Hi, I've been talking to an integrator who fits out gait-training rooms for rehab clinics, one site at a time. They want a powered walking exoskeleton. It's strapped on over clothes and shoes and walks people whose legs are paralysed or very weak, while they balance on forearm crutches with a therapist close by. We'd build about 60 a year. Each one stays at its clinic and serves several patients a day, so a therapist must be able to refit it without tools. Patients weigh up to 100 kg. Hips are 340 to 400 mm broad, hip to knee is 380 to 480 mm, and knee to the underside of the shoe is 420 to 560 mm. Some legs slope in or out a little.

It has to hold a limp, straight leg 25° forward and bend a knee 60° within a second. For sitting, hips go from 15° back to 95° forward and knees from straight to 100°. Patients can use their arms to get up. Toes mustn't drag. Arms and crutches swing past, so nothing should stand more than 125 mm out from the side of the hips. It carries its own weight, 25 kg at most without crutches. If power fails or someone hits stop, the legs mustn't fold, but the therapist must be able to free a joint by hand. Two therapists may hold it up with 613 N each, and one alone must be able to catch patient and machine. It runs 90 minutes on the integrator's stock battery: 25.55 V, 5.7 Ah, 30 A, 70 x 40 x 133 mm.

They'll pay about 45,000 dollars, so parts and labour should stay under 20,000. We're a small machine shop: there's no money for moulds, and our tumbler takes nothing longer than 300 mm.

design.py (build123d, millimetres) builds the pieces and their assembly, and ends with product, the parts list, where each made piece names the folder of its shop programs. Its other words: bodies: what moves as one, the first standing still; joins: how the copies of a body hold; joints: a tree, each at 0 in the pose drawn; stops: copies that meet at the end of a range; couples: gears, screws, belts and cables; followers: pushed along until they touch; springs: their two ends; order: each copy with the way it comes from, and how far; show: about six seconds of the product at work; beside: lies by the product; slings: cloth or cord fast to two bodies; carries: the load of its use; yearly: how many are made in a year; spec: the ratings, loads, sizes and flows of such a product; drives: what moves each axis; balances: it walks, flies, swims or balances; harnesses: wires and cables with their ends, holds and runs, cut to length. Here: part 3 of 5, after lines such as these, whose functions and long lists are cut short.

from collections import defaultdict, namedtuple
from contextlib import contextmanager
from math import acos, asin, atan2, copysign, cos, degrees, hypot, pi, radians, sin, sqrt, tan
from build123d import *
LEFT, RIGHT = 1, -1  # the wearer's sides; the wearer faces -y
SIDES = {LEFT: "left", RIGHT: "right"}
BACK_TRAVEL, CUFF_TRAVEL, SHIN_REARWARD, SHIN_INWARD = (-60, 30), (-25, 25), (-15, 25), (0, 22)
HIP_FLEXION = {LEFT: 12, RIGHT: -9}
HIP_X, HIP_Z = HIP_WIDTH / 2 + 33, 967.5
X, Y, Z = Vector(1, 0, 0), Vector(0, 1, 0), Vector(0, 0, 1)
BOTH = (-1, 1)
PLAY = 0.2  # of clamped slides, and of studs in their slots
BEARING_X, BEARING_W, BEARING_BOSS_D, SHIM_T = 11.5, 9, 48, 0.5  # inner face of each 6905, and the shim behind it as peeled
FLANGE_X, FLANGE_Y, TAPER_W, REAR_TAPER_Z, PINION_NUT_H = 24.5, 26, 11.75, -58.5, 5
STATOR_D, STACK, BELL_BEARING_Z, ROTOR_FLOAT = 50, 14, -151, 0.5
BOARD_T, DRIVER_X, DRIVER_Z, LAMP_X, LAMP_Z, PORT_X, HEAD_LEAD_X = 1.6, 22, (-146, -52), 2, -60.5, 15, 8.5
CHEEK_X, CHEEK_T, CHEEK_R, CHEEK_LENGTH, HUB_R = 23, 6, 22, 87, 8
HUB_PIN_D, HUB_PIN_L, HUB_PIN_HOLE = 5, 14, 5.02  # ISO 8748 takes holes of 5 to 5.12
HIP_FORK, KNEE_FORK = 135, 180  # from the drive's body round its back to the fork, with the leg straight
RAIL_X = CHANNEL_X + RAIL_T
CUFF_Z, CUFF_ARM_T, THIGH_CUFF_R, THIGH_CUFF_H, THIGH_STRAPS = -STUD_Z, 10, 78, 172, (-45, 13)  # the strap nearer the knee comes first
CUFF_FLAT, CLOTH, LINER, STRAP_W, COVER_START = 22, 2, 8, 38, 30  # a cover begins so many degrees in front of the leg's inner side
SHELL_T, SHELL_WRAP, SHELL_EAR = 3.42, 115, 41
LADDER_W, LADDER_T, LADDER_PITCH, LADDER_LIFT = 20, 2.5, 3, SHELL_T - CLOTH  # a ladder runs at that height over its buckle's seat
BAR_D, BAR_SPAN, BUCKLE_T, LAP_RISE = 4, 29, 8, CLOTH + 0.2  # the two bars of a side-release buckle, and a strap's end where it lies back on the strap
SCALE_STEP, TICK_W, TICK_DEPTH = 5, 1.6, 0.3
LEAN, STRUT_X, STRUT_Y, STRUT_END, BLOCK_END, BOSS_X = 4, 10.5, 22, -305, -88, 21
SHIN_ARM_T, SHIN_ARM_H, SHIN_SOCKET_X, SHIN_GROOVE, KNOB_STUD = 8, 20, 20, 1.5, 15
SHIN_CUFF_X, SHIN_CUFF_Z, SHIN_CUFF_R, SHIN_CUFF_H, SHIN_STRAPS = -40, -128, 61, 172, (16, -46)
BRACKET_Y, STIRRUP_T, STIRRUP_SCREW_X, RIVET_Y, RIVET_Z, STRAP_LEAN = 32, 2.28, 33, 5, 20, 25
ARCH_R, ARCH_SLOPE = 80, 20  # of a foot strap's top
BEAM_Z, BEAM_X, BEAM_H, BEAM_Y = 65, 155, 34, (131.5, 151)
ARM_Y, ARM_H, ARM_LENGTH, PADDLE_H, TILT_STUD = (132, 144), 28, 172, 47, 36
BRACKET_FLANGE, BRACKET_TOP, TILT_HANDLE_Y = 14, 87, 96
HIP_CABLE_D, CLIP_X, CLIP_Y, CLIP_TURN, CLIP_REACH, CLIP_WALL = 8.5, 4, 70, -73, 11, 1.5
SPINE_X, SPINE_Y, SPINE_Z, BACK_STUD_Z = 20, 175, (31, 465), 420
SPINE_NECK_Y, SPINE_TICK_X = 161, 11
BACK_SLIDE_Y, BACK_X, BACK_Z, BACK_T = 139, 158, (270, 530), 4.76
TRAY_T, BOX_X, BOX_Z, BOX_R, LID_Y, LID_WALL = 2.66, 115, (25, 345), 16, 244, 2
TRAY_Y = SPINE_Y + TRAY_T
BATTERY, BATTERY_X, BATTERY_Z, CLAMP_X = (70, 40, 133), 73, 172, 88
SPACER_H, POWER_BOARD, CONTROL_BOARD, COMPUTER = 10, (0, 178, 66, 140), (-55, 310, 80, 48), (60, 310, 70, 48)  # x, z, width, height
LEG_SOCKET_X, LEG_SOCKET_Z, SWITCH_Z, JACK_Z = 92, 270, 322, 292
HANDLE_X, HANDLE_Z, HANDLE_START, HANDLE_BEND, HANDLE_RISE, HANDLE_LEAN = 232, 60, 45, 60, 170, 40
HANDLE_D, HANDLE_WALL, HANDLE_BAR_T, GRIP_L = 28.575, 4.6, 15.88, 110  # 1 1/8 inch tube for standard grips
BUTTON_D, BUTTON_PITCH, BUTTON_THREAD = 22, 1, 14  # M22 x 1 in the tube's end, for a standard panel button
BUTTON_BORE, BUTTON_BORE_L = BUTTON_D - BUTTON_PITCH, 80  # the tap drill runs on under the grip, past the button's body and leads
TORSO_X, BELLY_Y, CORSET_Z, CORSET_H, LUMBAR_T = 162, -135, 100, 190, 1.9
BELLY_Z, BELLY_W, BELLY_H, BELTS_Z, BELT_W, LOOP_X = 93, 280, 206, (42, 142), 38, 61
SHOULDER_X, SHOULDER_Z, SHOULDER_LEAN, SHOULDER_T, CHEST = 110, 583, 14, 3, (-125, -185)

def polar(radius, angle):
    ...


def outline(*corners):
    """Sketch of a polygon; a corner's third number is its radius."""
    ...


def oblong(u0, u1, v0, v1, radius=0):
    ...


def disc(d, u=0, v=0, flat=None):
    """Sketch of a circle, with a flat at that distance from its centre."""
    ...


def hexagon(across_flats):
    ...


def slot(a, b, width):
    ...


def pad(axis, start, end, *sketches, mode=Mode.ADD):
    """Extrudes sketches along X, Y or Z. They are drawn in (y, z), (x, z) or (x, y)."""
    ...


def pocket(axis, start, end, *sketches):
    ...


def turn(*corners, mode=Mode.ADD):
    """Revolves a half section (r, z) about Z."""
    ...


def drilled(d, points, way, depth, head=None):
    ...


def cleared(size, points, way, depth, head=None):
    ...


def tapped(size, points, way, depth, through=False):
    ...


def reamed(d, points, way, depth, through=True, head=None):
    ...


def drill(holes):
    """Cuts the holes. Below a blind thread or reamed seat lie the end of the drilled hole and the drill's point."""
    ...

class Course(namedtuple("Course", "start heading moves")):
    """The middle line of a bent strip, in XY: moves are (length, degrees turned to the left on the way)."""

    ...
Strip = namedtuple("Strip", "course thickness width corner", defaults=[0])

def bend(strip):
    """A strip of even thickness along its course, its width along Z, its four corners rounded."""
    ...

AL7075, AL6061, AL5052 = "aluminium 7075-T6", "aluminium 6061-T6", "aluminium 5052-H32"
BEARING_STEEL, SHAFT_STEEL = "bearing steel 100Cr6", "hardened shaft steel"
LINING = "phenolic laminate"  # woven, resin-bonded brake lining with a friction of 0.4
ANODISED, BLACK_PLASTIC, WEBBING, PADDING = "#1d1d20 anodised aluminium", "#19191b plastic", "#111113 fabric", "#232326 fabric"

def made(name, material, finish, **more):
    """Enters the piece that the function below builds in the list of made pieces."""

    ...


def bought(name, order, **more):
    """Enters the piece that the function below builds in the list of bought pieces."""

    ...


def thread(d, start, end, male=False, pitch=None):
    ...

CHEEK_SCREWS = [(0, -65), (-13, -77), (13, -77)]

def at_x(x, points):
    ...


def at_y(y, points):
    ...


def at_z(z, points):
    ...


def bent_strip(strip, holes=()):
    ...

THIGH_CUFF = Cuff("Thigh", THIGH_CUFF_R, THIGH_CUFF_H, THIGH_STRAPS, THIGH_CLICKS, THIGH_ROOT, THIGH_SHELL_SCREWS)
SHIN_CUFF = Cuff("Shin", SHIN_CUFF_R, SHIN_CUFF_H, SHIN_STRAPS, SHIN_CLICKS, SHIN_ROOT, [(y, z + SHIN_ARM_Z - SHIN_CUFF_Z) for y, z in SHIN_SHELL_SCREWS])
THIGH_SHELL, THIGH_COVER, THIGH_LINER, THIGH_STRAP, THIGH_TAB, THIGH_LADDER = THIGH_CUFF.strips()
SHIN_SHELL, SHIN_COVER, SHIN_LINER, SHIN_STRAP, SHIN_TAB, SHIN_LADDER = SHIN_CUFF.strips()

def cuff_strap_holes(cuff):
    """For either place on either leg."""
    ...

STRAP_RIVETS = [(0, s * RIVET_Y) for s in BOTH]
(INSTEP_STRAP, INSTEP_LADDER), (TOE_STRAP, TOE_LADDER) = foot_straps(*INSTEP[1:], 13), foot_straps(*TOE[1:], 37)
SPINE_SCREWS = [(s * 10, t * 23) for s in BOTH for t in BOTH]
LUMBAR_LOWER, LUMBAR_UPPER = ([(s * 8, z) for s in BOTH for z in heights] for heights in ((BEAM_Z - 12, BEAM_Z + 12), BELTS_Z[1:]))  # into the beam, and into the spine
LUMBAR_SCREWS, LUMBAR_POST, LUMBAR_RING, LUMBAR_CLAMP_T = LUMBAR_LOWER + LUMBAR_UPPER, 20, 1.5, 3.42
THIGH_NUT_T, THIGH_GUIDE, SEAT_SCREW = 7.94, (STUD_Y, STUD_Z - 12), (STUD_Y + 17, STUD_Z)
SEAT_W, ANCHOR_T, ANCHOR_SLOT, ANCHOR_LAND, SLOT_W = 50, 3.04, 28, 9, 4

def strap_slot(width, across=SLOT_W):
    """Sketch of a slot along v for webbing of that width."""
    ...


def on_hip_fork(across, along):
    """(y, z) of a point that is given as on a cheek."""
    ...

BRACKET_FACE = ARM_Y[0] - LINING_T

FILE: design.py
HIP_BRACKET_HOLES = [
    *(hole for s in BOTH for hole in tapped(6, at_x(s * CHEEK_X, [on_hip_fork(*p) for p in CHEEK_SCREWS]), X * -s, 12)),
    *tapped(8, [(0, BRACKET_FACE, BEAM_Z + s * TILT_STUD) for s in BOTH], -Y, BRACKET_FLANGE + 0.5, through=True),
    *reamed(11.98, [(0, BRACKET_FACE, BEAM_Z)], -Y, 22),
    *tapped(8, [(0, TILT_HANDLE_Y, BRACKET_TOP)], -Z, 11, through=True),
    *tapped(4, [(s * CLIP_X, CLIP_Y, BRACKET_TOP) for s in BOTH], -Z, 8.5),  # the outer one takes the cable's clip
]


@made("Hip bracket", AL7075, "aluminium")
def make_hip_bracket():
    flange, under = BRACKET_FACE - BRACKET_FLANGE, 2 * BEAM_Z - BRACKET_TOP
    shift = CHEEK_R / sin(radians(HIP_FORK))
    with BuildPart() as bracket:
        pad(X, -CHEEK_X, CHEEK_X, outline(
            on_hip_fork(CHEEK_R, -52), on_hip_fork(-CHEEK_R, -52), (under + shift, under, 8), (flange, under, 7), (flange, BEAM_Z - PADDLE_H, 3),
            (BRACKET_FACE, BEAM_Z - PADDLE_H), (BRACKET_FACE, BEAM_Z + PADDLE_H), (flange, BEAM_Z + PADDLE_H, 3), (flange, BRACKET_TOP, 7), (BRACKET_TOP - shift, BRACKET_TOP, 20)))
        for s in BOTH:
            pocket(X, s * 13, s * CHEEK_X, outline(on_hip_fork(70, BLOCK_END), on_hip_fork(-90, BLOCK_END), (150, 0), (150, 120)))
        pocket(X, -CHEEK_X, CHEEK_X, oblong(78, ARM_Y[0] - 20, under + 11, BRACKET_TOP - 11, 7))
        pocket(X, -CHEEK_X, CHEEK_X, slot(on_hip_fork(0, -83), on_hip_fork(0, -90), 14))
        drill(HIP_BRACKET_HOLES)
    return bracket.part


@made("Tilt lining", LINING, "#3a3027 plastic")
def make_tilt_lining():  # holds 230 N m under its two cams
    with BuildPart() as lining:
        pad(Y, BRACKET_FACE, ARM_Y[0], oblong(-12.5, 12.5, 0.5 - PADDLE_H, PADDLE_H - 0.5, 3))
        pocket(Y, BRACKET_FACE, ARM_Y[0], disc(13), *[disc(9, 0, s * TILT_STUD) for s in BOTH])
    return lining.part


@bought("Tilt handle", "cylindrical handle 26 x 80, stud M8 x 10", material="PA6", finish="black plastic", grams=45, threads=[thread(8, (0, 0, 0), (0, 0, -10), True)])
def make_tilt_handle():
    with BuildPart() as handle:
        turn((0, -10), (4, -10), (4, 0), (10, 0), (13, 14, 20), (13, 80, 5), (0, 80))
    return handle.part


CLIP_EYE = (-CLIP_REACH, HIP_CABLE_D / 2 + CLIP_WALL)


@bought("Cable clip", f"P-clip for a cable of {HIP_CABLE_D} mm, M4", material="PA6", finish="black plastic")
def make_cable_clip():  # leads the hip cable to the joint's outer side, away from the wearer and the fork
    with BuildPart() as clip:
        pad(X, -5, 5, disc(HIP_CABLE_D + 2 * CLIP_WALL, *CLIP_EYE), oblong(-CLIP_REACH, 5, 0, 2 * CLIP_WALL))
        pocket(X, -5, 5, disc(HIP_CABLE_D - PLAY, *CLIP_EYE))
        drill(cleared(4, [(0, 0, 0)], Z, 2 * CLIP_WALL))
    return clip.part


# ================================================================ back
SPINE_LANDS = (195, 325)
TRAY_SCREWS, HANDLE_BOLTS = ([(s * 11, z) for s in BOTH for z in heights] for heights in (SPINE_LANDS, (BEAM_Z - 9, BEAM_Z + 9)))
SPINE_HOLES = [
    *cleared(6, [(x, SPINE_Y, BEAM_Z + z) for x, z in SPINE_SCREWS], -Y, SPINE_Y - BEAM_Y[1], 12),
    *tapped(5, at_y(SPINE_Y, TRAY_SCREWS + HANDLE_BOLTS), -Y, 13),
    *tapped(4, at_y(BEAM_Y[0] + LUMBAR_POST, LUMBAR_UPPER), Y, 10),
]

@made("Spine", AL7075, ANODISED)
def make_spine():
    with BuildPart() as spine:
        pad(Y, BEAM_Y[1], SPINE_Y, oblong(-SPINE_X, SPINE_X, *SPINE_Z, 6))
        lands = (92, BELTS_Z[1], *SPINE_LANDS)
        pocket(Y, BEAM_Y[1] + 2.5, SPINE_Y, *[oblong(-16.5, 16.5, below + 6, above - 6, 7) for below, above in zip(lands, lands[1:])])
        pocket(Y, BEAM_Y[1], BEAM_Y[0] + LUMBAR_POST, *[disc(10.5, *point) for point in LUMBAR_UPPER])
        pocket(Y, SPINE_NECK_Y, SPINE_Y, oblong(-SPINE_X, SPINE_X, SPINE_LANDS[1] + 8, SPINE_Z[1]))
        pocket(Y, BEAM_Y[1], SPINE_Y, slot(*[(0, BACK_STUD_Z + travel) for travel in BACK_TRAVEL], 6 + PLAY))
        pocket(Y, SPINE_NECK_Y - TICK_DEPTH, SPINE_Y, *[slot((SPINE_TICK_X, z), (SPINE_X + 2, z), TICK_W) for z in BACK_TICKS])
        drill(SPINE_HOLES)
    return spine.part


BACK_TICKS = range(BACK_STUD_Z + BACK_TRAVEL[0], BACK_STUD_Z + BACK_TRAVEL[1] + 1, 15)  # seven heights
BACK_PLATE_SCREWS = [(s * 12, BACK_STUD_Z + z) for s in BOTH for z in (-60, 60)]
BACK_SLIDE_HOLES = [
    *tapped(6, [(0, BEAM_Y[1], BACK_STUD_Z)], -Y, BEAM_Y[1] - BACK_SLIDE_Y, through=True),
    *tapped(5, at_y(BEAM_Y[1], BACK_PLATE_SCREWS), -Y, BEAM_Y[1] - BACK_SLIDE_Y, through=True),
]


@made("Back slide", AL6061, ANODISED)
def make_back_slide():  # reaches up to the shoulder straps' height
    with BuildPart() as slide:
        pad(Y, BACK_SLIDE_Y, BEAM_Y[1] + 6, oblong(-SPINE_X - 5, SPINE_X + 5, BACK_STUD_Z - 70, BACK_STUD_Z + 70, 2))
        pocket(Y, BEAM_Y[1], SPINE_Y, oblong(-SPINE_X - PLAY / 2, SPINE_X + PLAY / 2, *BACK_Z))
        pocket(Y, BACK_SLIDE_Y, SPINE_Y, *[oblong(-14, 14, BACK_STUD_Z + s * 12, BACK_STUD_Z + s * 52, 9) for s in BOTH])
        drill(BACK_SLIDE_HOLES)
    return slide.part


BACK_MIDDLE, BACK_PLATE_Y, BACK_EAR_Y, EAR_SLOT_W = sum(BACK_Z) / 2, BACK_SLIDE_Y - BACK_T, 91, 5
ANCHORS, SPARE_ANCHOR = (-68, -93), -118  # the screws of a shoulder strap, and its hole for a second height, along it from its top
ANCHOR_POINTS = [(SHOULDER_X - v * sin(radians(SHOULDER_LEAN)), SHOULDER_Z + v * cos(radians(SHOULDER_LEAN))) for v in ANCHORS]
SIDE_ANCHOR, SIDE_W, CHEST_SLOPE = (106.5, 333.7), 25, 23  # the slope is from upright; the side straps run square to the chest
BACK_BEND_R, BACK_EAR_Z = 4 * BACK_T, [SIDE_ANCHOR[1] - BACK_MIDDLE + s * 21 for s in BOTH]  # the radius is the outside one
BACK_PLATE = Strip(Course.through((BACK_X, BACK_EAR_Y), (BACK_X, BACK_SLIDE_Y, BACK_BEND_R), (-BACK_X, BACK_SLIDE_Y, BACK_BEND_R), (-BACK_X, BACK_EAR_Y)).beside(BACK_T / 2), BACK_T, BACK_Z[1] - BACK_Z[0])


@made("Back plate", AL6061, ANODISED)
def make_back_plate():  # with a bent ear for each side strap; the rated load gives 110 MPa in its bars
    edge, top, ear = BACK_X - 21, BACK_Z[1] - BACK_MIDDLE, SIDE_ANCHOR[1] - BACK_MIDDLE
    with BuildPart() as plate:
        bend(BACK_PLATE)
        pocket(Y, BACK_EAR_Y, BACK_SLIDE_Y, oblong(-BACK_X, BACK_X, -top, BACK_EAR_Z[0]), *[oblong(s * edge, s * (BACK_X + 5), BACK_EAR_Z[1], top + 5, 2) for s in BOTH])
        pad(Y, BACK_PLATE_Y, BACK_SLIDE_Y, outline((-edge, 0), (edge, 0), (edge + 8, top - 45), (edge + 8, top), (-edge - 8, top), (-edge - 8, top - 45)))
        fillet(plate.edges().filter_by(Axis.X).group_by(Axis.Y)[0] + plate.edges().filter_by(Axis.Y).group_by(Axis.Z)[-1], 8)
        pocket(Y, BACK_PLATE_Y, BACK_SLIDE_Y, *[outline((s * 24, -36, 16), (s * 122, -60, 14), (s * 132, 82, 14), (s * 24, 58, 22)) for s in BOTH])
        drill(cleared(5, [(x, BACK_PLATE_Y, z - BACK_MIDDLE) for x, z in BACK_PLATE_SCREWS], Y, BACK_T))
        drill(drilled(5.4, [(s * x, BACK_PLATE_Y, z - BACK_MIDDLE) for s in BOTH for x, z in ANCHOR_POINTS], Y, BACK_T))
        pocket(X, -BACK_X, BACK_X, Pos(SIDE_ANCHOR[0], ear) * Rot(0, 0, -CHEST_SLOPE) * strap_slot(SIDE_W, EAR_SLOT_W))
    return plate.part


@made("Shoulder clamp", AL5052, ANODISED)
def make_shoulder_clamp():  # grips a shoulder strap over its whole width
    with BuildPart() as clamp:
        pad(X, 0, STIRRUP_T, oblong(ANCHORS[1] - 8, ANCHORS[0] + 7, -24, 24, 5))
        drill(cleared(4, [(0, v, 0) for v in ANCHORS], X, STIRRUP_T))
    return clamp.part


BACK_PAD_T = 10


@made("Back pad", "foam", "black foam")
def make_back_pad():
    with BuildPart() as foam:
        pad(Y, BACK_PLATE_Y - BACK_PAD_T, BACK_PLATE_Y, oblong(8 - BACK_X, BACK_X - 8, *BACK_Z, 15))
    return foam.part


@made("Back cover", "fabric", PADDING)
def make_back_cover():
    with BuildPart() as cover:
        pad(Y, BACK_PLATE_Y - BACK_PAD_T - CLOTH, BACK_PLATE_Y - BACK_PAD_T, oblong(6 - BACK_X, BACK_X - 6, BACK_Z[0] - 2, BACK_Z[1] + 2, 17))
    return cover.part


@made("Lumbar plate", AL7075, ANODISED)
def make_lumbar_plate():
    with BuildPart() as plate:
        pad(Y, BEAM_Y[0] - LUMBAR_T, BEAM_Y[0], oblong(-75, 75, CORSET_Z - 85, CORSET_Z + 85, 25))
        pocket(Y, BEAM_Y[0] - LUMBAR_T, BEAM_Y[0], *[slot((s * 44, CORSET_Z - 50), (s * 44, CORSET_Z + 50), 30) for s in BOTH])
        drill(cleared(4, at_y(BEAM_Y[0], LUMBAR_SCREWS), -Y, LUMBAR_T))
    return plate.part


LUMBAR_CLAMP_Y = BEAM_Y[0] - LUMBAR_T - LUMBAR_RING - LUMBAR_CLAMP_T
LUMBAR_CLAMP_HOLES = cleared(4, at_y(LUMBAR_CLAMP_Y, LUMBAR_SCREWS), Y, LUMBAR_CLAMP_T, "sunk")


@made("Lumbar clamp", AL7075, ANODISED)
def make_lumbar_clamp():  # the corset runs behind it; its screws draw it onto rings that pass through the cloth, and so stay tight
    with BuildPart() as clamp:
        pad(Y, LUMBAR_CLAMP_Y, LUMBAR_CLAMP_Y + LUMBAR_CLAMP_T, oblong(-16, 16, BELTS_Z[0] - BELT_W / 2, BELTS_Z[1] + BELT_W / 2, 8))
        drill(LUMBAR_CLAMP_HOLES)
    return clamp.part


def corner_holes(board):
    x, z, width, height = board
    return [(x + s * (width / 2 - 4), z + t * (height / 2 - 4)) for s in BOTH for t in BOTH]


LID_SCREWS = [(s * (BOX_X - 9), z) for s in BOTH for z in (BOX_Z[0] + 9, BOX_Z[1] - 9)]
HANDLE_SCREWS = [(s * (HANDLE_START + 43), HANDLE_Z + t * 15) for s in BOTH for t in BOTH]
CLAMP_SCREW_Z = BATTERY[2] / 2 + 11
SPACER_POINTS = [point for board in (POWER_BOARD, CONTROL_BOARD, COMPUTER) for point in corner_holes(board)]
TRAY_NUTS = LID_SCREWS + [(s * CLAMP_X, BATTERY_Z + t * CLAMP_SCREW_Z) for s in BOTH for t in BOTH]


@made("Tray", AL6061, ANODISED)
def make_tray():
    with BuildPart() as tray:
        pad(Y, SPINE_Y, TRAY_Y, oblong(-BOX_X, BOX_X, *BOX_Z, BOX_R))
        drill(cleared(5, at_y(SPINE_Y, TRAY_SCREWS + HANDLE_BOLTS + HANDLE_SCREWS), Y, TRAY_T))
        drill(drilled(12.3, [(s * LEG_SOCKET_X, SPINE_Y, LEG_SOCKET_Z) for s in BOTH], Y, TRAY_T))
        drill(drilled(5.4, at_y(SPINE_Y, TRAY_NUTS), Y, TRAY_T) + drilled(4.2, at_y(SPINE_Y, SPACER_POINTS), Y, TRAY_T))
    return tray.part


HANDLE_Y = TRAY_Y + HANDLE_BAR_T + HANDLE_D / 2
HOLDER_Z, LID_SEAT_Y = 170, TRAY_Y + 5
HOLDER_SCREWS = [(s * 55, HOLDER_Z + t * 35) for s in BOTH for t in BOTH]


@made("Lid", "PA12", BLACK_PLASTIC)  # of a flame-retardant grade
def make_lid():
    def corners(reach):
        """The notches in which the four screws sit."""
        return [oblong(x - copysign(reach, x), 2 * x, z - copysign(reach, z - HOLDER_Z), 2 * z - HOLDER_Z, reach) for x, z in LID_SCREWS]

    with BuildPart() as room:
        pad(Y, TRAY_Y, LID_Y - LID_WALL, oblong(LID_WALL - BOX_X, BOX_X - LID_WALL, BOX_Z[0] + LID_WALL, BOX_Z[1] - LID_WALL))
        fillet(room.edges().group_by(Axis.Y)[-1], 10 - LID_WALL)
        pocket(Y, TRAY_Y, LID_Y, *corners(7.5 + LID_WALL))
    with BuildPart() as lid:
        pad(Y, TRAY_Y, LID_Y, oblong(-BOX_X, BOX_X, *BOX_Z, BOX_R))
        fillet(lid.edges().group_by(Axis.Y)[-1], 10)
        pocket(Y, LID_SEAT_Y, LID_Y, *corners(7.5))
        add(room.part, mode=Mode.SUBTRACT)
        pocket(X, -BOX_X, BOX_X, slot((SPINE_Y, HANDLE_Z), (HANDLE_Y, HANDLE_Z), HANDLE_D + 1))
        pad(Y, LID_Y - 8, LID_Y - 1, *[disc(10, *point) for point in HOLDER_SCREWS])
        pocket(Y, LID_Y - 8, LID_Y, *[disc(5, *point) for point in HOLDER_SCREWS], disc(8.3, 0, JACK_Z), oblong(-9.6, 9.6, SWITCH_Z - 6.45, SWITCH_Z + 6.45))
        pocket(Y, LID_Y - LID_WALL, LID_Y, *[slot((s * 40, z), (s * 85, z), 3) for s in BOTH for z in range(JACK_Z, SWITCH_Z + 1, 10)])  # air, sound and status lamps
        drill(cleared(4, at_y(TRAY_Y, LID_SCREWS), Y, LID_SEAT_Y - TRAY_Y))
    return lid.part


@made("Tablet holder", "PA12", BLACK_PLASTIC)
def make_tablet_holder():  # an 8 inch tablet, 195 to 214 long and up to 9.5 thick, slides in from above
    bottom, top = HOLDER_Z - 55, HOLDER_Z + 45
    with BuildPart() as holder:
        pad(Y, LID_Y, LID_Y + 17, oblong(-111, 111, bottom, top, 8))
        pocket(Y, LID_Y + 2.5, LID_Y + 14.5, oblong(-108, 108, bottom + 3, top + 10, 5))
        pocket(Y, LID_Y + 14.5, LID_Y + 17, oblong(-84, 84, bottom + 10, top + 10, 5))
        pocket(Y, LID_Y, LID_Y + 2.5, oblong(-42, 42, bottom + 18, top - 15, 12))
        drill(cleared(4, at_y(LID_Y, HOLDER_SCREWS), Y, 2.5))
    return holder.part


BATTERY_PAD_T, BAND_T = 3, 1.21
CLAMP_RISE, CLAMP_SPAN = BATTERY[1] + BATTERY_PAD_T - 1 + BAND_T / 2, BATTERY[2] / 2 + 1.5
BATTERY_CLAMP = Strip(Course.through(
    (-CLAMP_SCREW_Z - 6, BAND_T / 2), (-CLAMP_SPAN, BAND_T / 2, 2), (-CLAMP_SPAN, CLAMP_RISE, 2),
    (CLAMP_SPAN, CLAMP_RISE, 2), (CLAMP_SPAN, BAND_T / 2, 2), (CLAMP_SCREW_Z + 6, BAND_T / 2)), BAND_T, 30, 3)


@made("Battery clamp", AL5052, "aluminium")
def make_battery_clamp():
    return bent_strip(BATTERY_CLAMP, cleared(4, [(s * CLAMP_SCREW_Z, 0, 0) for s in BOTH], Y, BAND_T))


@made("Battery pad", "foam", "black foam")
def make_battery_pad():  # squeezed by a third
    with BuildPart() as foam:
        pad(Y, BATTERY[1] - 1, BATTERY[1] - 1 + BATTERY_PAD_T, oblong(-55, 55, -14, 14, 2))
    return foam.part


@bought("Battery pack", "lithium-ion battery pack 7S2P, 25.55 V 5.7 Ah, 30 A, with leads and a protection board that reads its thermistor", material="ABS", finish="blue plastic", grams=720)
def make_battery_pack():
    with BuildPart() as pack:
        Box(*BATTERY)
        fillet(pack.edges().filter_by(Axis.Z), 5)
    return pack.part


def plain_board(board):
    _, _, width, height = board
    pad(Z, 0, BOARD_T, oblong(-width / 2, width / 2, -height / 2, height / 2))
    drill(drilled(3.2, at_z(0, corner_holes((0, 0, width, height))), Z, BOARD_T))


LEG_PLUG_X, LEG_PLUG_Y, PEG_X, PEG_Y = 17, -14, 10.87, -6.02  # each leg's Mega-Fit header, and its two pegs from there


@made("Power board", "FR4", "green")
def make_power_board():
    with BuildPart() as board:
        plain_board(POWER_BOARD)
        drill(drilled(3, [(s * LEG_PLUG_X + t * PEG_X, LEG_PLUG_Y + PEG_Y, 0) for s in BOTH for t in BOTH], Z, BOARD_T))
    return board.part


@made("Control board", "FR4", "green")
def make_control_board():
    with BuildPart() as board:
        plain_board(CONTROL_BOARD)
    return board.part


COMPUTER_SOCKET = (-14, 18, BOARD_T + 7)


@bought("Computer", "single-board computer, 5 V 4 W, with 802.11 b/g/n and Bluetooth 4.0", material="FR4", finish="green", grams=35)
def make_computer():
    x, y, top = COMPUTER_SOCKET
    with BuildPart() as computer:
        plain_board(COMPUTER)
        pad(Z, BOARD_T, BOARD_T + 3, oblong(-10, 10, -14, 6), oblong(14, 26, -10, 6))
        pad(Z, BOARD_T, top, oblong(x - 6.2, x + 6.2, y - 2.9, y + 2.9))
    return computer.part


@made("Handle tube", AL6061, "black paint", threads=[thread(BUTTON_D, (HANDLE_X, 0, HANDLE_RISE), (HANDLE_X, 0, HANDLE_RISE - BUTTON_THREAD), pitch=BUTTON_PITCH)])
def make_handle_tube():  # one handle bears wearer and robot in a fall; bent in T4, and brought to T6 with the bar after welding
    with BuildPart() as tube:
        with BuildLine(Plane.XZ):
            FilletPolyline((HANDLE_START, 0), (HANDLE_X, 0), (HANDLE_X, HANDLE_RISE), radius=HANDLE_BEND)
        with BuildSketch(Plane.YZ.offset(HANDLE_START)):
            Circle(HANDLE_D / 2)
            Circle(HANDLE_D / 2 - HANDLE_WALL, mode=Mode.SUBTRACT)
        sweep()
        pocket(Z, HANDLE_RISE - BUTTON_BORE_L, HANDLE_RISE, disc(BUTTON_BORE, HANDLE_X))
        with Locations((HANDLE_X, 0, HANDLE_RISE - BUTTON_BORE_L)):  # the drill's point
            Cone(0, BUTTON_BORE / 2, 0.3 * BUTTON_BORE, align=(Align.CENTER, Align.CENTER, Align.MAX), mode=Mode.SUBTRACT)
        pocket(Z, HANDLE_RISE - BUTTON_THREAD, HANDLE_RISE, disc(BUTTON_D, HANDLE_X))
    return tube.part


HANDLE_BAR_HOLES = tapped(5, at_y(TRAY_Y, HANDLE_SCREWS), Y, 9) + cleared(5, at_y(TRAY_Y, HANDLE_BOLTS), Y, HANDLE_BAR_T)


@made("Handle bar", AL6061, "black paint")
def make_handle_bar():  # leads both handles' loads into the spine; each tube is TIG-welded to it along both sides
    # The filler is heat-treatable 4943; each bead runs round the ends of the joint, and is blended into the tube there.
    # The weldment is solution-treated, quenched, straightened and aged to T6 as one, and only then drilled, tapped and coated.
    ear, end = HANDLE_START + 50, BOX_X - LID_WALL - 1.5
    half = [(ear, -22, 5), (ear, -12, 2), (end, -12, 3), (end, 12, 3), (ear, 12, 2), (ear, 22, 5)]
    with BuildPart() as bar:
        pad(Y, TRAY_Y, TRAY_Y + HANDLE_BAR_T, outline(*[(s * x, HANDLE_Z + s * z, r) for s in BOTH for x, z, r in half]))
        drill(HANDLE_BAR_HOLES)
    return bar.part


@bought("Grip", "rubber handle grip 28 x 110, open end", material="rubber", finish="black rubber")
def make_grip():
    with BuildPart() as grip:
        turn((HANDLE_D / 2 - 0.02, 0), (16.5, 0, 1.5), (16.5, -GRIP_L, 1.5), (HANDLE_D / 2 - 0.02, -GRIP_L))
    return grip.part


BUTTON_DEPTH, BUTTON_NECK = 30, 12
BUTTON_THREADS = [thread(BUTTON_D, (0, 0, 0), (0, 0, -BUTTON_NECK), True, BUTTON_PITCH)]


def button_body():
    turn((0, -BUTTON_DEPTH), (8.5, -BUTTON_DEPTH), (8.5, -BUTTON_NECK), (BUTTON_D / 2, -BUTTON_NECK), (BUTTON_D / 2, 0), (12.5, 0), (12.5, 4, 1), (0, 4))


@bought("Stop button", "emergency stop button, M22 x 1, latching, normally closed, 30 V 4 A, with leads", material="PA6", finish="red plastic", grams=25, threads=BUTTON_THREADS)
def make_stop_button():
    with BuildPart() as button:
        button_body()
        turn((0, 4), (7, 4), (7, 10), (15, 10), (15, 19, 5), (0, 19))
    return button.part


@bought("Step button", "push button, M22 x 1, normally open, 30 V 2 A, with leads", material="PA6", finish="black plastic", grams=18, threads=BUTTON_THREADS)
def make_step_button():
    with BuildPart() as button:
        button_body()
        turn((0, 4), (8, 4), (8, 8, 2), (0, 8))
    return button.part


@bought("Leg socket", "M12 power panel socket, L-coded, 5 pins, all insulated from the shell, 16 A, with leads", material="brass", finish="nickel", grams=18, threads=[thread(12, (0, 0, 0), (0, 0, TRAY_T + 14), True, 1)])
def make_leg_socket():  # IEC 61076-2-111
    with BuildPart() as socket:
        pad(Z, -6, 0, hexagon(17))
        turn((0, 0), (6, 0), (6, TRAY_T + 14), (4.5, TRAY_T + 14), (4.5, TRAY_T + 6), (0, TRAY_T + 6))
    return socket.part


@bought("Main switch", "SWITCH rocker", finish="black plastic")
def make_main_switch():
    with BuildPart() as switch:
        pad(Z, 0, 2, oblong(-10.5, 10.5, -7.5, 7.5))
        pad(Z, -11, 0, oblong(-9.5, 9.5, -6.35, 6.35))
        pad(Z, -17.1, -11, *[oblong(s * 3.1, s * 3.9, -2.4, 2.4) for s in BOTH])
        pad(Y, -5, 5, outline((-8.3, 2), (8.3, 2), (8.3, 5.1), (-8.3, 3.1)))
    return switch.part


@bought("Charge socket", "DC panel socket, 30 V 8 A, M8 x 1, with leads", material="brass", finish="nickel", grams=6, threads=[thread(8, (0, 0, 0), (0, 0, -8), True, 1)])
def make_charge_socket():
    with BuildPart() as socket:
        turn((0, -13), (3.25, -13), (3.25, -8), (4, -8), (4, 0), (5.5, 0), (5.5, 2), (2.8, 2), (2.8, -7), (0, -7))
    return socket.part


# ================================================================ corset and straps
CORSET_Y = BEAM_Y[0] - LUMBAR_T - CLOTH / 2
FLANK = [(TORSO_X, -45, 60), (145, -100, 32), (85, BELLY_Y, 45)]
FRONT = Course.through((-TORSO_X, 25), *[(-x, y, r) for x, y, r in FLANK], *FLANK[::-1], (TORSO_X, 25))
REAR = Course.through((149, -87), FLANK[0], (TORSO_X, CORSET_Y, 95), (-TORSO_X, CORSET_Y, 95), (-TORSO_X, *FLANK[0][1:]), (-149, -87))
CORSET = Strip(REAR, CLOTH, CORSET_H, 25)
CORSET_LINER = Strip(REAR.beside((CLOTH + LINER) / 2), LINER, CORSET_H - 4, 23)
BELLY_COVER = Strip(FRONT.middle(BELLY_W), CLOTH, BELLY_H, 40)
BELLY_PAD = Strip(FRONT.middle(BELLY_W - 4).beside(CLOTH / 2 + 10), 20, BELLY_H - 4, 38)
BELLY_BAND = Strip(FRONT.middle(BELLY_W).beside(-CLOTH / 2 - 0.5), 1, 15)


def parted(course, run, side, width, tail):
    """The two lengths that a buckle on that side joins there: the first is sewn round its fixed bar, the second is threaded through its tongue."""
    return course.between(0, run - BAR_SPAN / 2).looped(side, 1.5 * width), course.between(run + BAR_SPAN / 2, course.length).backward().looped(-side, tail)


BELT_FLANK = [FLANK[0], (*FLANK[1][:2], 13), (*FLANK[2][:2], 18)]  # the buckles lift the belts off the corners
BELT_LINE = Course.through((-TORSO_X, 25), *[(-x, y, r) for x, y, r in BELT_FLANK], *BELT_FLANK[::-1], (TORSO_X, 25)).beside(-CLOTH)
BELT_BUCKLE = BELT_LINE.length / 2 + 120.5
BELT_FRONT, BELT_END = parted(BELT_LINE, BELT_BUCKLE, -1, BELT_W, 80)
BELT = Strip(BELT_FRONT.between(BELT_LINE.length - BELT_BUCKLE + BAR_SPAN / 2, BELT_FRONT.length).backward().looped(1, 1.5 * BELT_W), CLOTH, BELT_W, 3)
FLANK_STRAP = Strip(BELT_END, CLOTH, BELT_W, 3)
LOOP_RISE = CLOTH + LAP_RISE + 0.5
BELT_LOOP = Strip(Course.through((-40, -0.5), (-27, -0.5, 3), (-21, -LOOP_RISE, 3), (21, -LOOP_RISE, 3), (27, -0.5, 3), (40, -0.5)), 1, 25, 1)
STRAP_Y = BACK_SLIDE_Y + SHOULDER_T / 2
SHOULDER_STRAP = Strip(Course.through((STRAP_Y, SPARE_ANCHOR - 15), (STRAP_Y, 0, 50), (-45, 0, 75), CHEST), SHOULDER_T, 50, 14)
SHOULDER_PAD = Strip(SHOULDER_STRAP.course.between(110, SHOULDER_STRAP.course.length - 50).beside((SHOULDER_T + LINER) / 2), LINER, 48)
SHOULDER_PIPING = Strip(SHOULDER_STRAP.course.between(78, SHOULDER_STRAP.course.length - 72).beside(-SHOULDER_T / 2 - 0.75), 1.5, 5)
SIDE_REACH, CHEST_SKEW, SIDE_BUCKLE, STERNUM_BUCKLE, SEAT_BUCKLE = 238.5, tan(radians(5.5)), 100, 100, 128  # the shoulder straps face a little inward
SIDE_LINE = Course.through((BACK_X - 28, 29 * CHEST_SKEW - SIDE_REACH), (BACK_X + CLOTH / 2, -SIDE_REACH, 6), (BACK_X + CLOTH / 2, -(SLOT_W + BAR_D) / 2 + 0.7))
SIDE_FRONT, SIDE_REAR = parted(SIDE_LINE, SIDE_BUCKLE, -1, SIDE_W, 90)
SIDE_TAB, SIDE_STRAP = Strip(SIDE_FRONT, CLOTH, SIDE_W, 3), Strip(SIDE_REAR.backward().looped(1, 1.5 * SIDE_W, 20, BACK_T + 0.5), CLOTH, SIDE_W, 3)
STERNUM_LINE = Course.through((SHOULDER_X + 40, -40 * CHEST_SKEW), (SHOULDER_X, 0, 50), (-SHOULDER_X, 0, 50), (-SHOULDER_X - 40, -40 * CHEST_SKEW)).beside(CLOTH / 2)
STERNUM_TAB, STERNUM_STRAP = (Strip(course, CLOTH, SIDE_W, 2) for course in parted(STERNUM_LINE, STERNUM_BUCKLE, 1, SIDE_W, 24))
SEAT_ENDS = {s: Vector(SEAT_SCREW).rotate(Axis.Z, -HIP_FLEXION[s]) for s in SIDES}  # (y, z) from the hips
SEAT_SKEW, SEAT_X, SEAT_EYE, SEAT_REACH = SEAT_ENDS[RIGHT] - SEAT_ENDS[LEFT], HIP_X - RAIL_X - THIGH_NUT_T, ANCHOR_SLOT + (SLOT_W + BAR_D) / 2 - 0.7, 214
SEAT_LINE = Course.through((SEAT_X, SEAT_EYE), (SEAT_X, SEAT_REACH, 25), (-SEAT_X, SEAT_REACH, 25), (-SEAT_X, SEAT_SKEW.length + SEAT_EYE)).beside(-CLOTH / 2)
SEAT_TAB, SEAT_STRAP = (Strip(course.backward().looped(s, 1.5 * SEAT_W, ANCHOR_LAND), CLOTH, SEAT_W, 3) for s, course in zip(BOTH, parted(SEAT_LINE, SEAT_BUCKLE, -1, SEAT_W, 110)))


@made("Corset", "fabric", WEBBING)
def make_corset():
    return bent_strip(CORSET, drilled(8.2, [(x, BEAM_Y[0], z - CORSET_Z) for x, z in LUMBAR_SCREWS], -Y, 6))


@made("Corset liner", "foam", "black foam")
def make_corset_liner():
    return bent_strip(CORSET_LINER)


@made("Belly cover", "fabric", PADDING)
def make_belly_cover():
    return bent_strip(BELLY_COVER)


@made("Belly pad", "foam", "black foam")
def make_belly_pad():
    return bent_strip(BELLY_PAD)


@made("Waist strap", "fabric", WEBBING)
def make_waist_strap():
    return bent_strip(BELT)


@made("Flank strap", "fabric", WEBBING)
def make_flank_strap():
    return bent_strip(FLANK_STRAP)


@made("Belly band", "fabric", PADDING)
def make_belly_band():  # covers the seam across the pad
    return bent_strip(BELLY_BAND)


@made("Strap loop", "fabric", WEBBING)
def make_strap_loop():
    return bent_strip(BELT_LOOP)


@made("Shoulder strap", "fabric", PADDING)
def make_shoulder_strap():
    return bent_strip(SHOULDER_STRAP, cleared(4, [(BACK_SLIDE_Y, v, 0) for v in (*ANCHORS, SPARE_ANCHOR)], X, SHOULDER_T))


@made("Shoulder piping", "fabric", WEBBING)
def make_shoulder_piping():
    return bent_strip(SHOULDER_PIPING)


@made("Shoulder pad", "foam", "black foam")
def make_shoulder_pad():
    return bent_strip(SHOULDER_PAD)


@made("Side strap", "fabric", WEBBING)
def make_side_strap():
    return bent_strip(SIDE_STRAP)


@made("Side tab", "fabric", WEBBING)
def make_side_tab():
    return bent_strip(SIDE_TAB)


@made("Seat strap", "fabric", WEBBING)
def make_seat_strap():
    return bent_strip(SEAT_STRAP)


@made("Seat tab", "fabric", WEBBING)
def make_seat_tab():
    return bent_strip(SEAT_TAB)


def webbing(width, length):
    """A straight length of webbing that hangs from its origin, lying on the plane y = 0."""
    with BuildPart() as strap:
        pad(Y, -1.5, 0, oblong(-width / 2, width / 2, -length, 0, 2))
    return strap.part


@made("Hanging strap", "fabric", WEBBING)
def make_hanging_strap():
    return webbing(25, 255)


@made("Waist tail", "fabric", WEBBING)
def make_waist_tail():
    return webbing(BELT_W, 140)


@made("Sternum strap", "fabric", WEBBING)
def make_sternum_strap():
    return bent_strip(STERNUM_STRAP)


@made("Sternum tab", "fabric", WEBBING)
def make_sternum_tab():
    return bent_strip(STERNUM_TAB)


@made("Sternum tail", "fabric", PADDING)
def make_sternum_tail():
    return webbing(15, 80)


# ================================================================ bought fittings
def tooth_gap(course, run, rise):
    """Sketch of the gap between two teeth of a ladder, carried on to that height over them. Its steep side faces away from the ladder's tip."""
    corners = (run, rise), (run, -1), (run + 2.4 * (1 + rise), rise)
    return outline(*[tuple(course.at(along, -LADDER_T / 2 - up)[0])[:2] for along, up in corners])


def ladder(name, strip, holes):
    def make_ladder():
        with BuildPart() as band:
            bend(strip)
            gaps = [tooth_gap(strip.course, run, 0.2).face() for run in range(2 * LADDER_PITCH, int(strip.course.length) - 20, LADDER_PITCH)]
            extrude(gaps, 7, both=True, mode=Mode.SUBTRACT)
            drill(holes)
        return band.part

    bought(name, f"toothed ladder strap {LADDER_W} x {strip.course.length:.0f} for a ratchet buckle, cut to length", material="TPU", finish=BLACK_PLASTIC)(make_ladder)


ladder("Thigh ladder", THIGH_LADDER, cuff_strap_holes(THIGH_CUFF)[:1])
ladder("Shin ladder", SHIN_LADDER, cuff_strap_holes(SHIN_CUFF)[:1])
ladder("Instep ladder", INSTEP_LADDER, drilled(4, at_x(0, STRAP_RIVETS), -X, 75))
ladder("Toe ladder", TOE_LADDER, drilled(4, at_x(0, STRAP_RIVETS), -X, 75))


def ratchet_buckle(radius):
    """Sits on a strap that is curved to that radius about Z, on the side toward -y. The ladder enters from +x; lifting the lever lets it go."""
    lane_r = radius + LADDER_LIFT + LADDER_T / 2
    lane = Course((-lane_r, 0), -90, [(pi * lane_r, 180)])
    with BuildPart() as buckle:
        pad(Y, -radius - 8, -radius + 8, outline((-28, -9, 6), (-10, -13, 8), (28, -13, 3), (28, 13, 3), (-10, 13, 8), (-28, 9, 6)))
        pad(Z, -13, 13, disc(2 * radius + 16) - disc(2 * radius), mode=Mode.INTERSECT)
        pocket(Y, -radius - 8, -radius + 8, outline((-19, -3, 2), (-4, -7.5, 8), (13, -6, 3), (13, 6, 3), (-4, 7.5, 8), (-19, 3, 2)))
        pocket(Z, -LADDER_W / 2 - PLAY, LADDER_W / 2 + PLAY, disc(2 * lane_r + LADDER_T + 2 * PLAY) - disc(2 * lane_r - LADDER_T))
        pad(Z, -6.5, 6.5, *[tooth_gap(lane, lane.length / 2 + k * LADDER_PITCH, 0.5) for k in (-8, 6)])  # pawl, and the lever's tooth
        pad(Z, -11, 11, *[disc(2.5, *polar(radius + 8, -90 + degrees(x / (radius + 8)))) for x in (17, 21, 25)])
    return buckle.part


@bought("Thigh buckle", "ratchet buckle for a 20 mm ladder strap, sew-on, black, for thighs", material="PA6", finish="#2a2a2c plastic", grams=22)
def make_thigh_buckle():
    return ratchet_buckle(THIGH_CUFF_R + CLOTH)


@bought("Shin buckle", "ratchet buckle for a 20 mm ladder strap, sew-on nylon base, bright lever", material="PA6", finish="aluminium", grams=25)
def make_shin_buckle():
    return ratchet_buckle(SHIN_CUFF_R + CLOTH)


@bought("Foot buckle", "ratchet buckle for a 20 mm ladder strap, sew-on, black", material="PA6", finish="#2a2a2c plastic", grams=22)
def make_foot_buckle():
    return ratchet_buckle(ARCH_R)


BUCKLE_MOUTH = 6.5


def buckle_frame(width, start, end, s):
    """One half of a side-release buckle, lying on y = 0, with its bar on that side of x = 0."""
    pad(Y, -BUCKLE_T, 0, oblong(start, end, -width / 2 - 4, width / 2 + 4, 1.5))
    pocket(Y, -BUCKLE_T, 0, oblong(s * ((BAR_SPAN - BAR_D) / 2 - LAP_RISE), s * BAR_SPAN, -width / 2 - 0.5, width / 2 + 0.5))
    pad(Z, -width / 2 - 1, width / 2 + 1, disc(BAR_D, s * BAR_SPAN / 2, -BUCKLE_T / 2))


def make_buckle_socket(width):
    with BuildPart() as socket:
        buckle_frame(width, -18, BUCKLE_MOUTH, -1)
        pocket(Y, 1.5 - BUCKLE_T, -1.5, oblong(-8, BUCKLE_MOUTH, -width / 2 - 2.5, width / 2 + 2.5))
        pocket(Y, -BUCKLE_T, 0, *[oblong(-7, 1, s * (width / 2 - 1), s * width, 2) for s in BOTH])  # two fingers press the prongs in here
    return socket.part


def make_buckle_tongue(width):
    edge, root = width / 2, BUCKLE_MOUTH + 1
    with BuildPart() as tongue:
        buckle_frame(width, BUCKLE_MOUTH, 28, 1)
        pad(Z, -edge - 1, edge + 1, oblong(24.5, 28, -BUCKLE_T, -2 * CLOTH, 0.5))  # the strap's pull pinches its tail under this bar
        prongs = [outline(*[(x, s * (edge + z)) for x, z in ((root, 0), (root, 2.3), (1, 2.3), (1, 4), (-3, 4), (-6.5, 1.5), (-6.5, 0))]) for s in BOTH]
        pad(Y, 1.7 - BUCKLE_T, -1.7, *prongs, oblong(-5, root, -2, 2))
    return tongue.part


def side_release(name, width, material, finish):
    order = f"side-release buckle with ladder lock for {width} mm webbing, {material}"
    bought(name, order, material=material, finish=finish)(lambda: make_buckle_socket(width))
    bought(f"{name} tongue", order, material=material, finish=finish)(lambda: make_buckle_tongue(width))


side_release("Waist buckle", BELT_W, "acetal (POM)", "#2a2a2c plastic")
side_release("Sternum buckle", SIDE_W, "acetal (POM)", "#2a2a2c plastic")  # the side straps have the same
side_release("Seat buckle", SEAT_W, "aluminium", ANODISED)  # a load-bearing kind, as on safety harnesses


def make_cam_lever(d, stud):
    """Folded shut: its thrust washer bears on z = 0, and its lever lies toward +x."""
    pivot, eye, reach = (22, 19, 88) if d == 8 else (10.5, 15, 64)
    with BuildPart() as cam:
        turn((0, -stud), (d / 2 - 0.6, -stud), (d / 2, 0.6 - stud), (d / 2, 0), (d + 2, 0), (d + 2, pivot - eye / 2), (d - 1, pivot - eye / 2 + 2), (0, pivot - eye / 2 + 2))
        pad(Y, -d - 1, d + 1, disc(eye, 0, pivot))
        pad(Y, -d, d, outline((3, pivot - 4), (0.7 * reach, 0.6 * pivot + 1, 30), (reach - 2, 2.5, 1), (reach + 1, 5.5, 1.5), (0.72 * reach, 0.6 * pivot + 6, 30), (3, pivot + 3)))
        for s in BOTH:
            pocket(Y, s * (d - 1), s * (d + 1), disc(eye / 2 + 1.5, 0, pivot) - disc(eye / 2 - 1, 0, pivot))
    return cam.part


def cam_lever(d, stud):
    name = f"Cam lever M{d}x{stud}"
    bought(name, f"eccentric cam clamping lever with stud M{d} x {stud}" + ", cut to length" * (stud > 50), material="aluminium", finish=ANODISED,
           grams=(55 if d == 8 else 30) + stud * d * d // 160, threads=[thread(d, (0, 0, 0), (0, 0, -stud), True)])(lambda: make_cam_lever(d, stud))
    return name


@bought("Shin knob", f"knurled thumb screw 26, M6 x {KNOB_STUD}", material="PA6", finish="black plastic", grams=14, threads=[thread(6, (0, 0, 0), (0, 0, -KNOB_STUD), True)])
def make_shin_knob():
    with BuildPart() as knob:
        turn((0, -KNOB_STUD), (3, -KNOB_STUD), (3, 0), (8, 0), (8, 7), (13, 7, 1), (13, 17, 2), (0, 17))
        pocket(Z, 7, 17, *[disc(3, *polar(13.5, 30 * k)) for k in range(12)])
    return knob.part


@bought("Shoulder knob", "knurled thumb screw 16, M4 x 14", material="PA6", finish="black plastic", grams=5, threads=[thread(4, (0, 0, 0), (0, 0, -14), True)])
def make_shoulder_knob():  # turned by hand, so it gets no thread locker; it leaves its nut only after seven turns
    with BuildPart() as knob:
        turn((0, -14), (2, -14), (2, 0), (5, 0), (5, 3), (8, 3), (8, 11, 1), (0, 11))
        pocket(Z, 3, 11, *[disc(2, *polar(8.3, 30 * k)) for k in range(12)])
    return knob.part


CRUTCH, CRUTCH_GRIP, CRUTCH_JOINT, CRUTCH_REACH = "forearm crutch, 740 to 940 mm", 940, 375, 115
CRUTCHES = {LEFT: ((492, -205, 5), (372, 25, 908)), RIGHT: ((-392, -435, 4), (-290, -285, 927))}  # tip, and the hand


@bought("Crutch tube", CRUTCH, material="aluminium", finish="#b9b7ae paint", grams=270)
def make_crutch_tube():
    with BuildPart() as tube:
        turn((8, 15), (9.5, 15), (9.5, CRUTCH_JOINT), (11, CRUTCH_JOINT), (11, CRUTCH_GRIP - 40), (8, CRUTCH_GRIP - 40))
    return tube.part

@bought("Crutch collar", CRUTCH, material="PA6", finish="#4a4a48 plastic", grams=15)
def make_crutch_collar():
    with BuildPart() as collar:
        turn((11, CRUTCH_JOINT), (13.5, CRUTCH_JOINT, 1), (13.5, CRUTCH_JOINT + 24, 1), (11, CRUTCH_JOINT + 24))
    return collar.part


@bought("Crutch tip", CRUTCH, material="rubber", finish="#3a3a3a rubber", grams=50)
def make_crutch_tip():
    with BuildPart() as tip:
        turn((0, 0), (21, 0, 3), (20, 16, 5), (15, 30, 10), (14, 52, 2), (9.5, 52), (9.5, 15), (0, 15))
    return tip.part


@bought("Crutch reflector", CRUTCH, material="acrylic", finish="#a3142a plastic", grams=1)
def make_crutch_reflector():  # closes the grip's end
    with BuildPart() as reflector:
        pad(Y, -CRUTCH_REACH - 2, -CRUTCH_REACH, disc(17, 0, CRUTCH_GRIP - 3))
    return reflector.part


@bought("Crutch handle", CRUTCH, material="PP", finish="#1f3288 plastic", grams=280)
def make_crutch_handle():
    with BuildPart() as handle:
        turn((11, CRUTCH_GRIP - 125), (14, CRUTCH_GRIP - 125), (16, CRUTCH_GRIP + 18, 6), (0, CRUTCH_GRIP + 18), (0, CRUTCH_GRIP - 40), (11, CRUTCH_GRIP - 40))
        pad(Y, -CRUTCH_REACH, 0, slot((0, CRUTCH_GRIP - 6), (0, CRUTCH_GRIP), 28))
        with Locations(Pos(0, 0, CRUTCH_GRIP) * Rot(-22, 0, 0)):  # the forearm's rest
            Cylinder(12, 215, align=(Align.CENTER, Align.CENTER, Align.MIN))
            with Locations((0, -52, 195)):
                Cylinder(48, 55, 180, align=(Align.CENTER, Align.MIN, Align.CENTER))
                Cylinder(44, 56, mode=Mode.SUBTRACT)
    return handle.part


# ================================================================ standard parts
CAP, BUTTON, SUNK, GRUB = "ISO4762", "ISO7380", "ISO10642", "ISO4026"
CAP_HEAD = {2: 3.8, 2.5: 4.5, 3: 5.5, 4: 7, 5: 8.5, 6: 10}
KEY_SIZE = {2: 1.3, 2.5: 1.5, 3: 2, 4: 2.5, 5: 3, 6: 4}
CAP_KEY_SIZE = {2: 1.5, 2.5: 2, 3: 2.5, 4: 3, 5: 4, 6: 5}


def make_screw(standard, d, length):
    r = d / 2
    head = {
        CAP: [(r, 0), (CAP_HEAD[d] / 2, 0), (CAP_HEAD[d] / 2, 0.9 * d), (0.45 * CAP_HEAD[d], d), (0, d)],
        BUTTON: [(r, 0), (0.95 * d, 0), (0.95 * d, 0.08 * d), (0.7 * d, 0.45 * d, 0.6 * d), (0.39 * d, 0.55 * d), (0, 0.55 * d)],
        SUNK: [(r, -0.62 * d), (1.12 * d, 0), (0, 0)],
        GRUB: [(r, 0), (0, 0)],
    }[standard]
    key, top = {CAP: CAP_KEY_SIZE[d], GRUB: r}.get(standard, KEY_SIZE[d]), head[-1][1]
    with BuildPart() as screw:
        turn((0, -length), (0.39 * d, -length), (r, 0.11 * d - length), *head)
        pocket(Z, top, top - (0.35 if standard == BUTTON else 0.5) * d, hexagon(key))
    return screw.part


def screw(standard, d, length, bright=False):
    kind = {CAP: "cap screw", BUTTON: "button screw", SUNK: "countersunk screw", GRUB: "set screw"}[standard]
    name = f"{('bright ' * bright + kind).capitalize()} M{d}x{length}"
    bought(name, f"{standard} M{d}x{length}", finish="stainless steel" if bright else "blackened steel")(lambda: make_screw(standard, d, length))
    return name


def make_dowel(d, length, bore=0):
    with BuildPart() as pin:
        pad(Z, 0, length, disc(d))
        chamfer(pin.edges().filter_by(GeomType.CIRCLE), 0.5)
        if bore:
            pocket(Z, 0, length, disc(bore))
    return pin.part


def dowel(name, d, length):
    bought(name, f"ISO2338 {d}x{length}", finish="stainless steel")(lambda: make_dowel(d, length))
    return name


def hard_dowel(name, d, length):
    bought(name, f"hardened and ground dowel pin ISO 8734 {d} x {length}", material="hardened shaft steel", finish="steel")(lambda: make_dowel(d, length))
    return name


def make_nut(d, across_flats, height):
    with BuildPart() as nut:
        pad(Z, 0, height, hexagon(across_flats) - disc(d))
    return nut.part


def make_ring(bore, outside, start, end):
    with BuildPart() as ring:
        pad(Z, start, end, disc(outside) - disc(bore))
    return ring.part


def make_race(d, track, play=0):
    """One ring of a bearing, between its seat of that diameter and the track (r, z) of its balls or rollers."""
    with BuildPart() as race:
        turn((d / 2, track[-1][1]), (d / 2, 0), *[(r + play, z) for r, z in track])
    return race.part


def make_rivet(grip):
    with BuildPart() as rivet:
        turn((0, 2.4), (3.5, 2.4, 2.3), (3.5, 0), (2, 0), (2, -grip), (3.5, -grip), (3.5, -grip - 2.4, 2.3), (0, -grip - 2.4))
    return rivet.part


@bought("Clinch nut", "CLINCH M4")
def make_clinch_nut():
    with BuildPart() as nut:
        turn((2, -0.9), (2.7, -0.9), (2.7, 0), (3.95, 0), (3.95, 2), (2, 2))
    return nut.part


bought("Socket nut", "ISO4035 M12x1")(lambda: make_nut(12, 18, 6))
bought("Jack nut", "ISO4035 M8x1")(lambda: make_nut(8, 13, 4))
bought("Insert", "INSERT M4x6")(lambda: make_ring(4, 5, -6, 0))
WASHER_T, LARGE_WASHER_T, BACK_WASHER_T = 0.8, 1, 1.2
for rivet_name, rivet_grip in (("Foot rivet", STIRRUP_T + CLOTH + WASHER_T), ("Ladder rivet", STIRRUP_T + LADDER_T),
                               ("Tip rivet", SHELL_T + 2 * CLOTH + LARGE_WASHER_T), ("Ear rivet", LADDER_T + SHELL_T + 2 * CLOTH + LARGE_WASHER_T)):
    bought(rivet_name, f"RIVET 4x{rivet_grip:g}")(lambda grip=rivet_grip: make_rivet(grip))
# Each hub pin shears at 10 kN and gets 2 at peak torque; its coil takes up what the holes of cheek and shaft stray, without play
bought("Hub pin", f"coiled spring pin, heavy duty, ISO 8748 {HUB_PIN_D} x {HUB_PIN_L}", material="spring steel", finish="blackened steel")(lambda: make_dowel(HUB_PIN_HOLE + 0.02, HUB_PIN_L, 2.5))
bought("Panel nut", "panel nut M12 x 1, 15 across flats", material="brass", finish="nickel", threads=[thread(12, (0, 0, 0), (0, 0, 3), pitch=1)])(lambda: make_nut(12, 15, 3))
# The shims are drawn peeled to their middle size, which leaves 0.3 each way for backlash, end play and the pinion's distance
bought("Bearing shim", "laminated shim ring 37 x 42 x 0.8", material="steel", finish="steel")(lambda: make_ring(37, 41.8, 0, SHIM_T))
bought("Pinion shim", "laminated shim ring 30 x 35 x 0.8", material="steel", finish="steel")(lambda: make_ring(30, 34.8, 0, SHIM_T))
bought("Wave washer", "wave washer 13 x 15.8 for a 688, 15 N", material="spring steel", finish="steel", flexible=True)(lambda: make_ring(13, 15.8, 0, ROTOR_FLOAT + 0.2))
bought("Foot washer", "ISO7089 M4", finish="blackened steel")(lambda: make_ring(4.3, 9, 0, WASHER_T))
bought("Cuff washer", "large washer ISO 7093 M4", material="steel", finish="blackened steel")(lambda: make_ring(4.3, 12, 0, LARGE_WASHER_T))
bought("Back washer", "large washer ISO 7093 M5", material="steel", finish="blackened steel")(lambda: make_ring(5.3, 15, 0, BACK_WASHER_T))
bought("Lumbar spacer", f"spacer sleeve 4.3 x 10 x {LUMBAR_POST}", material="aluminium", finish="aluminium")(lambda: make_ring(4.3, 10, 0, LUMBAR_POST))
bought("Lumbar ring", f"spacer ring 4.3 x 8 x {LUMBAR_RING}", material="steel", finish="zinc steel")(lambda: make_ring(4.3, 8, 0, LUMBAR_RING))
bought("Board spacer", f"STANDOFF M3x{SPACER_H}")(lambda: make_ring(3, 4.2, 0, SPACER_H))
OUTPUT_BEARING = "sealed deep groove ball bearing 6905-2RS, 25 x 42 x 9, 4.5 kN static"  # bears 3.6 kN with all rated loads at once
PINION_BEARING = "taper roller bearing 30202, 15 x 35 x 11.75, 14 kN static"  # the two bear 4.7 and 1.9 kN at peak torque
OUTPUT_TRACK, ROTOR_TRACK = ([(r, 0), (r, 0.3 * w), (r - 0.14 * w, w / 2), (r, 0.7 * w), (r, w)] for r, w in ((15.5, BEARING_W), (5.3, 5)))
PINION_TRACK = [(13, 0), (15.5, TAPER_W)]
bought("Output bearing inner", OUTPUT_BEARING, material=BEARING_STEEL, finish="steel", grams=16)(lambda: make_race(25, OUTPUT_TRACK))
bought("Output bearing outer", OUTPUT_BEARING, material=BEARING_STEEL, finish="steel", grams=26)(lambda: make_race(42, OUTPUT_TRACK, 0.04))
bought("Pinion bearing inner", PINION_BEARING, material=BEARING_STEEL, finish="steel", grams=33)(lambda: make_race(15, PINION_TRACK))
bought("Pinion bearing outer", PINION_BEARING, material=BEARING_STEEL, finish="steel", grams=20)(lambda: make_race(35, PINION_TRACK, 0.02))
bought("Rotor bearing inner", "BEARING 688")(lambda: make_race(8, ROTOR_TRACK))
bought("Rotor bearing outer", "BEARING 688")(lambda: make_race(16, ROTOR_TRACK, 0.04))


# ================================================================ putting it together
PLACES, BODIES = defaultdict(list), defaultdict(list, pelvis=[])
ORDER, JOINS, JOINTS, STOPS, COUPLES, FOLLOWERS, SPRINGS, SLINGS, DRIVES, HARNESSES = ([] for _ in range(10))
BENCHES = [ORDER]  # the list of steps that is being written, last
MARKS = {}  # copies and frames that later steps refer to


def facing(point, z, x=None):
    """A place at that point with its z, and its x, along these ways."""
    return Plane(point, x_dir=x, z_dir=z).location


def other_hand(place, symmetry):
    """The place, on the other side of x = 0, of a piece that is symmetric along that axis of its own."""
    plane = Plane(place)
    origin, x, z = (Vector(-v.X, v.Y, v.Z) for v in (plane.origin, plane.x_dir, plane.z_dir))
    return facing(origin, -z if symmetry == Z else z, -x if symmetry == X else x)


class Link(namedtuple("Link", "body base side")):
    """A frame on a body. Everything is given as for the left side, and comes out mirrored on the right."""

    def place(self, place=Location(), symmetry=X):
        return self.base * (place if self.side == LEFT else other_hand(place, symmetry))

    def moved(self, place=Location(), body=None):
        return Link(body or self.body, self.place(place), self.side)

    def point(self, *point):
        return [round(v, 3) for v in self.place(Pos(*point)).position]

    def way(self, way):
        return [round(v, 6) for v in (self.place(Pos(way)).position - self.base.position).normalized()]

    def copy(self, piece, place=Location(), symmetry=Y):
        PLACES[piece].append(self.place(place, symmetry))
        BODIES[self.body].append(name := f"{piece}-{len(PLACES[piece])}")
        return name

    def step(self, names, way, travel):
        """From its way; with none, it is wrapped on in place."""
        BENCHES[-1].append({"put": names, "in_place": "wound"} if way is None else {"put": names, "from": self.way(way), "travel": travel})
        return names

    def put(self, piece, way, travel=40, place=Location(), symmetry=Y, **joins):
        """Adds a copy as the next step; press=, glue=, sew= and so on name what it is joined to."""
        name = self.step([self.copy(piece, place, symmetry)], way, travel)[0]
        for how, others in joins.items():
            JOINS.extend([name, other, how] for other in ([others] if isinstance(others, str) else others))
        return name

    def screws(self, standard, d, length, seats, way, bright=False):
        piece = screw(standard, d, length, bright)
        return self.step([self.copy(piece, facing(point, way)) for point in seats], way, length + 8)

    def cams(self, d, stud, way, *seats_and_levers):
        return self.step([self.copy(cam_lever(d, stud), facing(point, way, lever)) for point, lever in seats_and_levers], way, stud + 8)

    def buckle(self, piece, course, run, side):
        """Both halves of a side-release buckle, on that side of a strap's course. Gives its frame and its socket."""
        point, heading = course.at(run, -side * CLOTH / 2)
        frame = self.moved(facing(point, Z * -side, polar(1, heading)))
        return frame, frame.step([frame.copy(name, symmetry=Z) for name in (piece, f"{piece} tongue")], -Y, 5)[0]

    def bearing(self, kind, place, inner_body, way, travel):
        """Gives its inner and its outer ring."""
        return self.step([self.moved(body=inner_body).copy(f"{kind} bearing inner", place), self.copy(f"{kind} bearing outer", place)], way, travel)

    @contextmanager
    def group(self, name, way, travel):
        """What is put within is built aside, and then fitted as one."""
        BENCHES.append(steps := [])
        yield
        BENCHES.pop()
        BENCHES[-1].append({"group": name, "steps": steps})
        self.step([f"@{name}"], way, travel)

    def joint(self, name, kind, moves, at, axis, travel=None, stops=(), **more):
        JOINTS.append(dict(name=name, type=kind, on=self.body, moves=moves.body, at=self.point(at), axis=self.way(axis), **({"range": list(travel)} if travel else {}), **more))
        STOPS.extend({"joint": name, "at": end, "between": list(pair)} for end, pair in zip(travel or (), stops) if pair)


def joined(how, *pairs):
    JOINS.extend([*pair, how] for pair in pairs)
